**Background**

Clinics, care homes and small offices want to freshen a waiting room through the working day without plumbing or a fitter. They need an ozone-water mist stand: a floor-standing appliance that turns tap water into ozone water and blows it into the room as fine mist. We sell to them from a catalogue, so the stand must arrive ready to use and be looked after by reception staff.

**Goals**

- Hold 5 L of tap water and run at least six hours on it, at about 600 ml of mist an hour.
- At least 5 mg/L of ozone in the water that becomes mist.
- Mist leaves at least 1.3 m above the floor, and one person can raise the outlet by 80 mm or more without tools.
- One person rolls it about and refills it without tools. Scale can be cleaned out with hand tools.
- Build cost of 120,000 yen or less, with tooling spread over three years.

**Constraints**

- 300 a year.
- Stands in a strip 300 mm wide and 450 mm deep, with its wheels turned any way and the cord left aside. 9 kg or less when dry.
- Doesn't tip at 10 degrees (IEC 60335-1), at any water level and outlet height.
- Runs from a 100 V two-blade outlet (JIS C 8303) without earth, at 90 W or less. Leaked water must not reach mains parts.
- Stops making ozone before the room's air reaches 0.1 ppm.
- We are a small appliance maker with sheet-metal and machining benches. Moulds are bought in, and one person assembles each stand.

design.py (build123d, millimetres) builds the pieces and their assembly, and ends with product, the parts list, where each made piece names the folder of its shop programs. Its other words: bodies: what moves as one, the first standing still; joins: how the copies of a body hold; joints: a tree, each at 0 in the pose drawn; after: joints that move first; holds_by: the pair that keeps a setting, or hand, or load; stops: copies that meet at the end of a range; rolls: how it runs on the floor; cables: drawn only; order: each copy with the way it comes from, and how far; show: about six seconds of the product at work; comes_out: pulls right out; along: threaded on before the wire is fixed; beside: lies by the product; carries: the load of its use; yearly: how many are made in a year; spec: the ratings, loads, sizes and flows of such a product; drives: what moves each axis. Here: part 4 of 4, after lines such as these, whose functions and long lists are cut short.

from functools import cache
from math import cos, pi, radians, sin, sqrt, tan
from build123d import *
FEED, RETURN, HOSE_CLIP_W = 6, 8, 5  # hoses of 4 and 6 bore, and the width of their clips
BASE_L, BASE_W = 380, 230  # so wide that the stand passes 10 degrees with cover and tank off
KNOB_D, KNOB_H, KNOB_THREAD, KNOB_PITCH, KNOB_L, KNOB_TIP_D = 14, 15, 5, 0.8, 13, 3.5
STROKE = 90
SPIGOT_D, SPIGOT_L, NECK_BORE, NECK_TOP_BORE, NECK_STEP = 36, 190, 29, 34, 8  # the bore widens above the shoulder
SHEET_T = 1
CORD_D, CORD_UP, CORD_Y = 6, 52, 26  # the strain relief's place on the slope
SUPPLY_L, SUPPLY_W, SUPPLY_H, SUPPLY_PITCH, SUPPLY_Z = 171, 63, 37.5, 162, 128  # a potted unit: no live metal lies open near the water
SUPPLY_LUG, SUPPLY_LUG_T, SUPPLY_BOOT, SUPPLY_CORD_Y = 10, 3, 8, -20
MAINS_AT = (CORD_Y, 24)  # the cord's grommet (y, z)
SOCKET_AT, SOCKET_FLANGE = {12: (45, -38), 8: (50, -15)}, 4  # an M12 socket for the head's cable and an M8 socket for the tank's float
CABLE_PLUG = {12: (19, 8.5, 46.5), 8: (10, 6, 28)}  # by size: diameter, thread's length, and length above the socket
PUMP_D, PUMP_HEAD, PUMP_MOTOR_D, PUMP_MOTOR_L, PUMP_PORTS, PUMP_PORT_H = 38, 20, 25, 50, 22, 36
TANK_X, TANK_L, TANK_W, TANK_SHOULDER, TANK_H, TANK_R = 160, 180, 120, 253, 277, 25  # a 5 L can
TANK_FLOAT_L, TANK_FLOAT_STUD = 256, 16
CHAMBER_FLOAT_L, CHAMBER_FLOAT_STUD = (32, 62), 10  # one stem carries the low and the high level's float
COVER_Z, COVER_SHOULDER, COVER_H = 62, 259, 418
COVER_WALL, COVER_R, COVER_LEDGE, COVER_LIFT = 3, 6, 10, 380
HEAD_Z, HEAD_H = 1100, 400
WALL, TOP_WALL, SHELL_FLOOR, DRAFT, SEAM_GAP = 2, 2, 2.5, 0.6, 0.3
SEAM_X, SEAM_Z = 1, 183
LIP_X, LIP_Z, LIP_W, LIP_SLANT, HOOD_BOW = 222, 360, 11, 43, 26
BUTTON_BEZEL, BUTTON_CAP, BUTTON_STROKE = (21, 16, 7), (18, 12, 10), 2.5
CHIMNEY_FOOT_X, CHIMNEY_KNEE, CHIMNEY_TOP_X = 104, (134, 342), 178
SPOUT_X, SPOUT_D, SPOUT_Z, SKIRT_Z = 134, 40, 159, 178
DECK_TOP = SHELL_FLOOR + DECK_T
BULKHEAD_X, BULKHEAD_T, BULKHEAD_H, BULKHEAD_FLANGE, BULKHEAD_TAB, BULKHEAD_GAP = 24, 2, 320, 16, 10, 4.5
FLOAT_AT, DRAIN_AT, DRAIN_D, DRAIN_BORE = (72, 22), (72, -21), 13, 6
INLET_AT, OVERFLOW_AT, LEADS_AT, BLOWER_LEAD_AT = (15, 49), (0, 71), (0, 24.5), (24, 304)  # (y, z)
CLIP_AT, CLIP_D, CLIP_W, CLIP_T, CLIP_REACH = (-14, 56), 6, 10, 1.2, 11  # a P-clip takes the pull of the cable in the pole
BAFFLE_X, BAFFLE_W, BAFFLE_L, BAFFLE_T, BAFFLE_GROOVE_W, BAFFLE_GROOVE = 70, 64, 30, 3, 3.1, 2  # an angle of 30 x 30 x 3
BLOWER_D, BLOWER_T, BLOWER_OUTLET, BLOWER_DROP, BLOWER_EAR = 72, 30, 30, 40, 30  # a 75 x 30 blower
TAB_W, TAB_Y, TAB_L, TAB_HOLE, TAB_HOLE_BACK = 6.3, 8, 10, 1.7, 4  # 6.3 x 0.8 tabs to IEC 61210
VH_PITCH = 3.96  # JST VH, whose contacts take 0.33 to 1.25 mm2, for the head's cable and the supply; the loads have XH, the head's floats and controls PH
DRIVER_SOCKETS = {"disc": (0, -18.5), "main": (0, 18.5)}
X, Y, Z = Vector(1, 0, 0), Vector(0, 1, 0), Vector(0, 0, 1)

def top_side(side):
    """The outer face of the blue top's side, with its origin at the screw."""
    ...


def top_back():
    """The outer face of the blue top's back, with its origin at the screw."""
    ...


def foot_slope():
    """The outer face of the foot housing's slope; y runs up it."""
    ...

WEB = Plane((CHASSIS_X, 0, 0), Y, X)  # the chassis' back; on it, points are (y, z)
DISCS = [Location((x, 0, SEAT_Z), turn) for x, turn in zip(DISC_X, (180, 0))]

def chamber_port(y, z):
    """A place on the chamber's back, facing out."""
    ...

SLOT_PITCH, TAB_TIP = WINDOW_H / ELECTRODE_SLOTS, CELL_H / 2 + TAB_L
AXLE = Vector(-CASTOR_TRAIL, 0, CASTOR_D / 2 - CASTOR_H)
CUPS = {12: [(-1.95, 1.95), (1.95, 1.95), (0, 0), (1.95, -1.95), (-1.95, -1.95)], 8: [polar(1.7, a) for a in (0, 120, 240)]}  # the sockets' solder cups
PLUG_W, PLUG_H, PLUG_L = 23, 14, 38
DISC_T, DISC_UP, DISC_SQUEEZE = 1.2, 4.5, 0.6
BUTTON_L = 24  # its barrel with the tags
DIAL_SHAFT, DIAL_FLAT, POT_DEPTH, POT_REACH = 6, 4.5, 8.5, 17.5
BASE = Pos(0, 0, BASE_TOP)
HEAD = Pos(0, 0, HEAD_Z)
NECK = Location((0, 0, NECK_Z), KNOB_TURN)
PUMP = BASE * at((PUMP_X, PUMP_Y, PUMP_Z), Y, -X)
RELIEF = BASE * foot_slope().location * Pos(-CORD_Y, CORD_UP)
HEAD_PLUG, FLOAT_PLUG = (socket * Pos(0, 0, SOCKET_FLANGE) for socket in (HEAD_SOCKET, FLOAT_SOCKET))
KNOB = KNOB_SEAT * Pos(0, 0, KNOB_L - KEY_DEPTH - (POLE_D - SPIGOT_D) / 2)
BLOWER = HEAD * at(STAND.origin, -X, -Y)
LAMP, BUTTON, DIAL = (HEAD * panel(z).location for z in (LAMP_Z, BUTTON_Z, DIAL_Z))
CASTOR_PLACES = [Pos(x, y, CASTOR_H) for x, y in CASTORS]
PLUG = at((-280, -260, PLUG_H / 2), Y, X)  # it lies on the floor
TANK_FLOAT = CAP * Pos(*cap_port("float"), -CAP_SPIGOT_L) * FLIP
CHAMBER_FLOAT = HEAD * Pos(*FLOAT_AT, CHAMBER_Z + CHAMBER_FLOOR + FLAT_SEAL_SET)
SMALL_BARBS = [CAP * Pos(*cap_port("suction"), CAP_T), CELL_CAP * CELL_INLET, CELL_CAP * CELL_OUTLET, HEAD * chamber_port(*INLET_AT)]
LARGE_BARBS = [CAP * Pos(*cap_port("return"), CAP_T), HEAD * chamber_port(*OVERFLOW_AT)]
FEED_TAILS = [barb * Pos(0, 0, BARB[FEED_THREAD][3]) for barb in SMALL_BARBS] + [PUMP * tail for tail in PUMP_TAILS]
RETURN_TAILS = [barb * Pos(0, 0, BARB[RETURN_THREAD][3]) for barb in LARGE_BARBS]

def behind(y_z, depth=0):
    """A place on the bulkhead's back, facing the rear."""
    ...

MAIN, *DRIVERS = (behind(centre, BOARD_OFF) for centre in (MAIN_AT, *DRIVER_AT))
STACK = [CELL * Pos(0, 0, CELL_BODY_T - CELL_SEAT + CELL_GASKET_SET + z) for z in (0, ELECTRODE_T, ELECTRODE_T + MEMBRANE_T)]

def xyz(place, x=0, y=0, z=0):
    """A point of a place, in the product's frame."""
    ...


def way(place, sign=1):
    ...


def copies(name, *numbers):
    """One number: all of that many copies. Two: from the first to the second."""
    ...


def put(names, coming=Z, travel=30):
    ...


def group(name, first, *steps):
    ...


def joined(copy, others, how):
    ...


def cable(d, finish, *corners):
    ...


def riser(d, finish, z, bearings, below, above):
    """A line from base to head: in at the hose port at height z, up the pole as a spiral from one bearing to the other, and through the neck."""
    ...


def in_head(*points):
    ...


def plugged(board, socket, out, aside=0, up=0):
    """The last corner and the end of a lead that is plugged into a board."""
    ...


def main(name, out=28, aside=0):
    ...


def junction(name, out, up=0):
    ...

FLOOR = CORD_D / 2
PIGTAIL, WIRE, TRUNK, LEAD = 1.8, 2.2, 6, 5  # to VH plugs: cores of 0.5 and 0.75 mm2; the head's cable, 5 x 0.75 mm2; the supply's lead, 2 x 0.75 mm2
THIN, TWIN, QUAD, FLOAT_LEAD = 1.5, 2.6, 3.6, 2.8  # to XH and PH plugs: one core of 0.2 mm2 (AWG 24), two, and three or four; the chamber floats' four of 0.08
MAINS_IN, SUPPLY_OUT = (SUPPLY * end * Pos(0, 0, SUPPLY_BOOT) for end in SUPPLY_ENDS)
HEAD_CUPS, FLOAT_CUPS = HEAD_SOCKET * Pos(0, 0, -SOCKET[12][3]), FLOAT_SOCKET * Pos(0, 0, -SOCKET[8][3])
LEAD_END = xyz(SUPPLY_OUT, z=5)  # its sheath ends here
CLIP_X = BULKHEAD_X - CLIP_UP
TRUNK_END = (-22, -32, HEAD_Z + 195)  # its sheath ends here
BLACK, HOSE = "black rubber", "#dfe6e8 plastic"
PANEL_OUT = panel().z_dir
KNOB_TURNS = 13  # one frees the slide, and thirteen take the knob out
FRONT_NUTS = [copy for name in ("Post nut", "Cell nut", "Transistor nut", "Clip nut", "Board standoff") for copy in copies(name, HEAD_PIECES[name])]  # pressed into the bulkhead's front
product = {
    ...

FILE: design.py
    "joins": [
        *joined("Base plate-1", ["Base rim-1"], "weld"),  # MAG; the beads, which fill the groove between plate and rim and are ground flush, aren't drawn
        *joined("Base rim-1", copies("Castor boss", 4), "weld"),  # round the notches, which closes the tube
        *joined("Pole-1", ["Pole flange-1", "Knob boss-1"], "weld"),  # TIG fillets
        *joined("Neck-1", ["Deck-1"], "weld"),  # a TIG fillet on the deck's top
        *joined("Base rim-1", copies("Rim plug", 2), "press"),
        *joined("Pole flange-1", copies("Flange nut", 4), "press"),
        *joined("Pole-1", ["Port edging-1"], "snap"),
        *joined("Foot housing-1", ["Strain relief-1"], "snap"),
        *joined("Supply chassis-1", [*copies("Supply nut", 2), *copies("Bracket nut", 2), *copies("Junction standoff", 2)], "press"),
        *joined("Supply chassis-1", ["Base grommet-1"], "snap"),
        *joined("Pump bracket-1", copies("Pump nut", 2), "press"),
        *joined("Base plate-1", ["Tank tray-1"], "rests"),  # it lifts out for cleaning; its peg and the two stops locate it
        *joined("Tank tray-1", ["Tank-1"], "rests"),
        *joined("Tank cap-1", ["Tank vent-1"], "glue"),  # its own adhesive backing
        *joined("Tank cap-1", ["Pickup tube-1"], "glue"),  # solvent cement
        *joined("Pickup tube-1", ["Strainer-1"], "glue"),  # solvent cement
        *joined("Neck-1", ["Guide ring-1"], "snap"),
        *joined("Bulkhead-1", FRONT_NUTS + copies("Lug nut", 2), "press"),
        *joined("Blower bracket-1", copies("Blower nut", 2), "press"),
        *[[f"{part}-{k}", f"Driver board-{k}", "solder"] for part in ("Power transistor", "Thermistor") for k in (1, 2)],
        *joined("Bulkhead-1", copies("Head grommet", 2), "snap"),
        *joined("Chamber-1", [*copies("Foot insert", 4), *copies("Lid insert", 4)], "press"),  # knurled, and melted in with a hot tip
        *joined("Chamber lid-1", ["Baffle-1"], "glue"),  # solvent cement
        *joined("Chamber lid-1", ["Blower gasket-1", "Lid gasket-1"], "glue"),  # their own adhesive backing
        *joined("Blower housing-1", ["Intake mesh-1"], "glue"),  # its own adhesive backing
        *joined("Upper shell left-1", ["Upper shell right-1"], "glue"),  # solvent cement in the lap, which also seals the chimney
        *joined("Potentiometer shaft-1", ["Airflow dial-1"], "press"),  # pushed on over the shaft's flat, where a spring in the knob grips
    ],
    "joints": [
        *[{"name": f"swivel {k}", "type": "hinge", "on": "frame", "moves": f"castor {k}", "at": xyz(place), "axis": [0, 0, 1]} for k, place in enumerate(CASTOR_PLACES, 1)],
        *[{"name": f"wheel {k}", "type": "hinge", "on": f"castor {k}", "moves": f"wheels {k}", "at": xyz(place, *AXLE), "axis": [0, 1, 0]} for k, place in enumerate(CASTOR_PLACES, 1)],
        {"name": "cover lift", "type": "slide", "on": "frame", "moves": "cover", "at": [0, 0, COVER_Z], "axis": [0, 0, 1], "range": [0, COVER_LIFT], "comes_out": True, "holds_by": "hand"},
        {"name": "pole knob", "type": "screw", "on": "frame", "moves": "knob", "at": xyz(KNOB), "axis": way(KNOB), "pitch": KNOB_PITCH, "range": [0, KNOB_TURNS * 360], "comes_out": True},
        {"name": "pole slide", "type": "slide", "on": "frame", "moves": "head", "at": xyz(NECK), "axis": [0, 0, 1], "range": [0, STROKE],
         "after": {"pole knob": 360}, "holds_by": ["Pole knob-1", "Neck-1"]},
        {"name": "pump", "type": "hinge", "on": "frame", "moves": "pump rotor", "at": xyz(PUMP), "axis": way(PUMP)},
        {"name": "blower", "type": "hinge", "on": "head", "moves": "blower rotor", "at": xyz(BLOWER), "axis": way(BLOWER)},
        {"name": "power button", "type": "slide", "on": "head", "moves": "button", "at": xyz(BUTTON), "axis": way(BUTTON, -1), "range": [0, BUTTON_STROKE]},
        {"name": "airflow dial", "type": "hinge", "on": "head", "moves": "dial", "at": xyz(DIAL), "axis": way(DIAL, -1), "range": [-150, 150]},
    ],
    "stops": [
        {"joint": "pole slide", "at": 0, "between": ["Neck-1", "Pole bush-1"]},
        {"joint": "pole slide", "at": STROKE, "between": ["Neck-1", "Key screw-1"]},
    ],
    "drives": [
        {"joint": "pump", "by": ["Pump body-1", "Pump rotor-1"], "rated": 0.12, "peak": 0.4, "speed": 600},
        {"joint": "blower", "by": ["Blower housing-1", "Blower rotor-1"], "rated": 0.008, "peak": 0.02, "speed": 21600},
    ],
    "rolls": {"along": [1, 0, 0], "wheels": [[f"wheel {k}", f"Castor wheels-{k}"] for k in range(1, 5)]},
    "carries": [{"on": ["Tank-1"], "newtons": 50}],  # 5 L of water
    "beside": ["Mains plug-1", "Mains plug pins-1"],
    # Rails: 100 V AC 0.7 A from the plug, through the strain relief, into the potted class II supply, which holds the mains fuse; there is no mains joint in the stand.
    #   24 V 3.75 A from the supply through the junction board, the M12 socket and the head's cable to the main board: the 4 A fuse F1, then Q1, which the power button switches; 2.6 A are drawn.
    #   The cable's five cores end in one VH plug: 24 V, ground, the pump's two, and the tank float's, which returns by ground. Supply, pump and float each have their own plug on the junction board.
    #   5 V 35 mA from U1 on the main board, for the controller U2 and the sensors.
    #   On the main board each lead fits one socket: XH 2 cell, XH 3 blower, XH 4 the two like drivers; PH 2 lamp, PH 3 dial, PH 4 chamber floats, PH 5 button.
    # Pump 24 V 0.2 A (0.7 A stalled): Q2, socket "head cable". It fills the chamber at 60 ml/min, and then runs one second in four: 15 ml/min, against 10 of mist.
    #   Q5, in series with Q2, is held on through the chamber's upper reed, so a level 23 over the overflow, or a pulled plug, stops the pump whatever the controller does.
    #   The controller also stops it if the lower float stays down for five minutes, or if the cell's volts show scale.
    # Blower 24 V 0.2 A: Q3 and a speed input, socket "blower".
    # Cell 0.22 A at whatever it needs up to 14 V: converter U3 regulates on the shunt, socket "cell". That makes 6.5 mg/h of ozone, 7 mg/L, which the water holds in solution.
    #   The cell runs on through the pump's pauses, and stops when the feed or the blower is stopped. Its duty falls with the airflow; the sensor A1 in the intake air stops it and the discs at 0.05 ppm, while the blower runs on.
    # Atomiser discs 24 V 0.97 A each: a self-oscillating driver board each, sockets "driver 1" and "driver 2", with a 5 V enable and the line of the thermistor on its transistor.
    #   A driver that doesn't oscillate cuts itself off within 30 ms; the controller stops a transistor that passes 80 C.
    # Refill lamp 15 mA: Q4, socket "lamp". Inputs: three reeds, the dial, the cell's volts and amps, ozone, and the tip-over switch SW1. There is no stop button; the power button cuts every load.
    "cables": [
        cable(CORD_D, BLACK, xyz(PLUG, z=PLUG_L), xyz(PLUG, z=PLUG_L + 38), (-275, -70, 3 * FLOOR), (-240, -20, 3 * FLOOR), (-150, -110, FLOOR), (-105, -150, FLOOR), (-140, -205, FLOOR), (-195, -178, FLOOR), (-250, -135, FLOOR),
              (-266, -30, FLOOR), (-272, 50, FLOOR), (-268, 110, 15), (-205, 88, 90), xyz(RELIEF, z=50), xyz(RELIEF, z=-42),
              xyz(BASE * WEB.location, *MAINS_AT, SHEET_T + SUPPLY_H / 2), xyz(BASE * WEB.location, SUPPLY_CORD_Y, MAINS_AT[1], SHEET_T + SUPPLY_H / 2), xyz(MAINS_IN)),
        cable(LEAD, BLACK, xyz(SUPPLY_OUT), LEAD_END),
        *[cable(WIRE, colour, LEAD_END, xyz(SUPPLY_OUT, z=12), (61, -34, 277), *junction("supply", 31, pin * VH_PITCH)) for colour, pin in (("red rubber", -0.5), (BLACK, 0.5))],
        *[cable(PIGTAIL, BLACK, xyz(HEAD_CUPS, *cup), xyz(HEAD_CUPS, *cup, -7), xyz(HEAD_CUPS, 16, cup[1], -7), *junction("head", 27, pin * VH_PITCH)) for pin, cup in enumerate(CUPS[12], -2)],
        cable(TWIN, BLACK, xyz(PUMP, -8, 0, -PUMP_MOTOR_L), *junction("pump", 22)),
        cable(TWIN, BLACK, xyz(FLOAT_CUPS), xyz(FLOAT_CUPS, z=-8), xyz(FLOAT_CUPS, 16, -9, -11), *junction("float", 32)),
        # The tank cap's lead and hoses lie in loops under the cover, so that the cap lifts right out of the tank; the lead's plug takes its pull.
        cable(TWIN, BLACK, xyz(TANK_FLOAT, z=-TANK_FLOAT_STUD), xyz(TANK_FLOAT, z=-40), (165, 24, 345), (243, 24, 318), (243, -36, 316), (150, -44, 314), (74, -44, 314), (74, -24, 386),
              xyz(FLOAT_PLUG, z=CABLE_PLUG[8][2] + 13), xyz(FLOAT_PLUG, z=CABLE_PLUG[8][2])),
        cable(FEED, HOSE, xyz(FEED_TAILS[0]), xyz(FEED_TAILS[0], z=40), (99, -47, 376), (196, -47, 358), (196, 48, 354), (104, 48, 370), xyz(FEED_TAILS[4], z=48), xyz(FEED_TAILS[4])),  # tank to pump
        # Hoses and cable are bought with their spirals set in; they hang from the head and go down the pole with it. Each spiral has 150 of slack or more for the stroke of 90.
        riser(FEED, HOSE, 392, (-60, -110), [xyz(FEED_TAILS[5]), xyz(FEED_TAILS[5])[:2]], [xyz(FEED_TAILS[1], z=36), xyz(FEED_TAILS[1])]),  # pump to cell
        cable(FEED, HOSE, xyz(FEED_TAILS[2]), xyz(FEED_TAILS[2], z=37), xyz(FEED_TAILS[3], z=70), xyz(FEED_TAILS[3])),  # cell to chamber
        riser(RETURN, HOSE, 424, (180, 180), [xyz(RETURN_TAILS[0]), xyz(RETURN_TAILS[0], z=48), (126, -42, 396), (67, -42, 399), (67, 38, 403), (142, 38, 408), (142, -24, 414), (84, -24, 419), (64, 0)],
              [xyz(RETURN_TAILS[1], z=62), xyz(RETURN_TAILS[1])]),  # overflow to tank: it falls all the way
        riser(TRUNK, BLACK, 412, (60, -40), [xyz(HEAD_PLUG, z=CABLE_PLUG[12][2]), SOCKET_AT[12]],
              [*in_head((CLIP_X, CLIP_AT[0], CLIP_AT[1] - 12), (CLIP_X, CLIP_AT[0], CLIP_AT[1] + 22), (*TRUNK_END[:2], 92)), TRUNK_END]),
        *[cable(WIRE, colour, TRUNK_END, Vector(TRUNK_END) + Z * 8, *main("head cable", 28, pin * VH_PITCH)) for pin, colour in enumerate([BLACK] * 4 + ["red rubber"], -2)],
        *[cable(THIN, colour, xyz(plate, y, TAB_TIP - 2), xyz(plate, y, TAB_TIP + 8), xyz(plate, y, TAB_TIP + 8, 25), *main("cell", 36, y / 6))
          for plate, colour, y in ((STACK[2], "red rubber", TAB_Y), (STACK[0], BLACK, -TAB_Y))],
        *[cable(QUAD, BLACK, *plugged(board, DRIVER_SOCKETS["main"], 22 + 8 * k)[::-1], *main(f"driver {k + 1}", 22 + 8 * k)) for k, board in enumerate(DRIVERS)],
        *[cable(TWIN, "white rubber", xyz(HEAD * disc, z=DISC_UP), xyz(HEAD * disc, z=-9 - 3 * k), *in_head((38, -1.4, 21.5 - 3 * k), (29, -1.4, 26 - 3 * k), (13 - 3 * k, -1.4, 26 - 3 * k), (13 - 3 * k, 12, 38), (13 - 3 * k, 31, 50), (13 - 3 * k, 31, 150)),
                *plugged(board, DRIVER_SOCKETS["disc"], 27 - 5 * k)) for k, (disc, board) in enumerate(zip(DISCS, DRIVERS))],
        cable(FLOAT_LEAD, BLACK, xyz(CHAMBER_FLOAT, z=-CHAMBER_FLOAT_STUD), *in_head((*FLOAT_AT, 18.5), (48, 4, 20.5), (32, 2.2, 24.5), (16, 2.2, 24.5), (16, 13, 38), (16, 31, 50), (16, 35, 70), (16, 38, 130), (-10.5, 40, 170)), *main("chamber floats")),
        cable(QUAD, BLACK, xyz(BLOWER, 0, BLOWER_D / 2, 14), *in_head((54, 0, 264), (62, -34, 272), (62, -34, 300), (54, 24, 304)), behind(BLOWER_LEAD_AT, 30).position, *main("blower", 24)),  # with a loop, so that the lid lifts out
        cable(QUAD, BLACK, xyz(DIAL, 0, 2 - POT_REACH, -WALL - 3), xyz(DIAL, 0, 2 - POT_REACH, -34), xyz(DIAL, -10, 40, -34), *main("dial", 42)),
        cable(QUAD, BLACK, xyz(BUTTON, z=2 - BUTTON_L), xyz(BUTTON, z=-BUTTON_L - 14), xyz(BUTTON, 0, 40, -BUTTON_L - 14), *main("button", 50)),
        cable(TWIN, BLACK, xyz(LAMP, z=-18), xyz(LAMP, z=-30), xyz(LAMP, 6, 40, -30), *main("lamp", 58)),
    ],
    # Castor stems, pole bolts, the key screw and the cell's nuts and the screws in the base and the blower go in with thread locker; barbs and the tank's float switch with PTFE tape; the transistors with thermal paste.
    # The head is built, leak-tested and run on the bench. Cord, hoses and leads have no steps: each goes on before its clip, plug or shell
    "order": [
        {"put": ["Base plate-1"]},
        put("Base rim-1", -Z),
        put(copies("Castor boss", 4), -Z),
        put(copies("Rim plug", 2), -X),
        *[put([f"Castor {part}-{k}" for part in ("stem", "hood", "wheels", "brake")[:3 + (k < 3)]], -Z) for k in range(1, 5)],
        put(copies("Cover rest", 4)),
        put(copies("Rest screw", 4), -Z),
        put(copies("Tray stop", 2)),
        put(copies("Tray stop screw", 2)),
        group("pole", "Pole-1", put("Pole flange-1", -Z), put("Knob boss-1", KNOB.z_axis.direction), put(copies("Flange nut", 4)), put("Port edging-1", X)),
        put("@pole"),
        put(copies("Pole bolt", 4), -Z),
        group("pump", "Pump bracket-1", put(copies("Pump nut", 2), -Y), put(["Pump body-1", "Pump rotor-1", "Pump tube-1", "Pump cover-1"], Y, 60), put(copies("Pump screw", 2), Y)),
        group(
            "supply", "Supply chassis-1",
            put(copies("Supply nut", 2) + copies("Bracket nut", 2) + copies("Junction standoff", 2), -X), put("Base grommet-1", X),
            put(["Head socket-1", "Float socket-1"]), put(["Head socket nut-1", "Float socket nut-1"], -Z, 20), put("Junction board-1", X, 50), put(copies("Junction screw", 2), X),
            put("Power supply-1", X, 50), put(copies("Supply screw", 2), X),
            put("@pump", X, 50), put(copies("Bracket screw", 2), X),
        ),
        put("@supply", Z, 300),
        put(copies("Chassis screw", 4), Z, 12),
        group("foot", "Foot housing-1", put("Strain relief-1", foot_slope().z_dir)),
        {"put": ["@foot"], "path": [[0, 0, 1], [-100, 0, 0]]},
        put(copies("Foot screw", 4)),
        group("bulkhead", "Bulkhead-1", put(FRONT_NUTS, X, 10), put(copies("Lug nut", 2), -Z, 6), put(copies("Head grommet", 2), -X, 10)),
        group(
            "chamber", "Chamber-1",
            put(copies("Foot insert", 4), -Z), put(copies("Lid insert", 4)),
            *[put([f"Atomiser seal-{k}", f"Atomiser disc-{k}"], -Z) for k in (1, 2)], put(copies("Disc retainer", 2), -Z), put(copies("Retainer screw", 6), -Z),
            put("Flat seal-1", Z, 130), put(["Chamber float switch-1", *copies("Chamber float", 2)], Z, 140), put("Float nut-1", -Z),
            put(copies("Chamber leg", 4), -Z),
        ),
        group("blower", "Blower bracket-1", put(copies("Blower nut", 2), X), put(["Blower housing-1", "Blower rotor-1"], -X), put(copies("Blower screw", 2), -X), put("Intake mesh-1", -X)),
        group("lid", "Chamber lid-1", put("Spout seal-1"), put("Baffle-1", -Z), put("Lid gasket-1", -Z, 40), put("Blower gasket-1"), put("@blower"), put(copies("Blower bracket screw", 2))),
        group(
            "cell", "Cell cap-1",
            put("Feed barb-2", -Z), put("Feed barb-3", -X), put(copies("Cell washer", 4), -X), put(copies("Cell clamp screw", 4), -X, 35), put(copies("Cell sleeve", 4), X),
            *[put(name, X) for name in ("Cell gasket-2", "Anode-1", "Membrane-1", "Cathode-1", "Cell gasket-1", "Cell body-1")], put(copies("Cell washer", 5, 8), X), put(copies("Cell clamp nut", 4), X),
        ),
        *[group(f"driver {k}", f"Driver board-{k}", put(f"Thermistor-{k}", X), put(f"Power transistor-{k}", X)) for k in (1, 2)],
        group("upper shell", "Upper shell left-1", put("Upper shell right-1", -Y)),
        group(
            "rear cover", "Rear cover-1",
            put(["Refill lamp-1", "Refill lamp lens-1"], PANEL_OUT), put("Refill lamp nut-1", -PANEL_OUT, 20),
            put(["Power switch-1", "Power button-1"], PANEL_OUT), put("Power switch nut-1", -PANEL_OUT),
            put(["Airflow potentiometer-1", "Potentiometer shaft-1"], -PANEL_OUT), put("Potentiometer nut-1", PANEL_OUT), put("Airflow dial-1", PANEL_OUT),
        ),
        group(
            "head", "Neck-1",
            put("Deck-1"), put("Pole bush-1", -Z, SPIGOT_L + 10), put("Guide ring-1", -Z), put("Drag ring-1", -Z),
            put("@bulkhead"), put(copies("Deck washer", 4), Z, 5), {"put": copies("Deck screw", 2), "path": [[0, 0, 20], [100, 0, 0]]}, put(copies("Deck screw", 3, 4)),
            {"put": ["@chamber"], "path": [[0, 0, DECK_TOP + BULKHEAD_T], [100, 0, 0]]}, put(copies("Leg screw", 4), -Z), put("Flat seal-2", -Z), put("Drain plug-1", -Z),
            *[put(name, chamber_port(*INLET_AT).z_axis.direction) for name in ("Feed barb-4", "Return barb-2", "Feed clip-4", "Return clip-2")],
            {"put": ["@lid"], "path": [[3, 0, BAFFLE_L + 5], [160, 0, 0]]}, put(copies("Lid screw", 4)),
            put("@cell", -X), put(copies("Cell screw", 2), -X), put("Feed clip-2", -Z, 12), put("Feed clip-3", -X),
            put("Main board-1", -X), put("@driver 1", -X), put("@driver 2", -X), put(copies("Transistor screw", 2), -X), put(copies("Board screw", 12), -X),
            put("Lead clip-1", -X), put("Clip screw-1", -X), put(copies("Cover post", 4), -X),
            put("Lower shell-1", -Z, 200), put(copies("Shell washer", 3), -Z), put(copies("Shell screw", 3), -Z),
            {"put": ["@upper shell"], "path": [[0, 0, SEAM_Z - SPOUT_Z + 1], [180, 0, 0]]}, put(copies("Lug screw", 2)),
            put("@rear cover", -X, 80), put(copies("Cover screw", 4), -X),
            put("Top-1", Z, 80), *[put(f"Top screw-{k}", face.z_dir) for k, face in enumerate((top_side(-1), top_side(1), top_back()), 1)],
        ),
        put("@head", Z, SPIGOT_L + 10),
        put("Key screw-1", KNOB.z_axis.direction),
        put("Pole knob-1", KNOB.z_axis.direction),
        put("Head plug-1"),
        put(copies("Feed clip", 5, 6)),
        put("Tank tray-1"),
        put("Tank-1"),
        group(
            "cap", "Tank cap-1",
            put("Feed barb-1"), put("Return barb-1"), put("Tank vent-1"), put(["Tank float switch-1", "Tank float-1"], -Z), put("Pickup tube-1", -Z), put("Strainer-1", -Z), put("Cap seal-1", -Z, TANK_H),
        ),
        put("@cap", Z, TANK_H + 10),
        put("Cap ring-1", Z, 60),
        put(["Feed clip-1", "Return clip-1"]),
        put("Float plug-1"),
        {"put": ["Lower cover-1"], "path": [[0, 0, COVER_LIFT], [100, 0, 0]]},
        {"put": ["Mains plug-1", "Mains plug pins-1"], "from": [0, 0, 1], "travel": 30},
    ],
    "show": [
        {"move": {f"swivel {k}": 45 for k in range(1, 5)}, "seconds": 0.3},
        {"move": {"roll": 150, **{f"swivel {k}": 0 for k in range(1, 5)}}, "seconds": 0.9},
        {"move": {"pole knob": 360}, "seconds": 0.5},
        {"move": {"pole slide": STROKE}, "seconds": 0.8},
        {"move": {"pole knob": 0}, "seconds": 0.5},
        {"move": {"power button": BUTTON_STROKE}, "light": True, "seconds": 0.4},
        {"move": {"airflow dial": 140, "pump": 360, "blower": 1440}, "seconds": 1.2, "steady": True},
        {"move": {"cover lift": COVER_LIFT, "pump": 1080, "blower": 4320}, "seconds": 1.6, "steady": True},
    ],
    "spec": {
        "size": [BASE_L, BASE_W, HEAD_Z + HEAD_H], "grams": 8300, "volts": 100, "watts": 90,
        "flows": [
            {"of": "air", "bar": 0.002, "in": xyz(BLOWER, 18, 0, BLOWER_T - 1), "out": xyz(HEAD, CHIMNEY_TOP_X, 0, LIP_Z), "bore": 12},  # it carries the mist
            {"of": "water", "bar": 0.1, "in": xyz(SMALL_BARBS[1], z=10), "out": xyz(SMALL_BARBS[2], z=10), "bore": 2},  # through the cell
            {"of": "water", "bar": 0.004, "in": xyz(SMALL_BARBS[3], z=10), "out": xyz(LARGE_BARBS[1], z=10), "bore": 2},  # through the chamber
        ],
    },
}
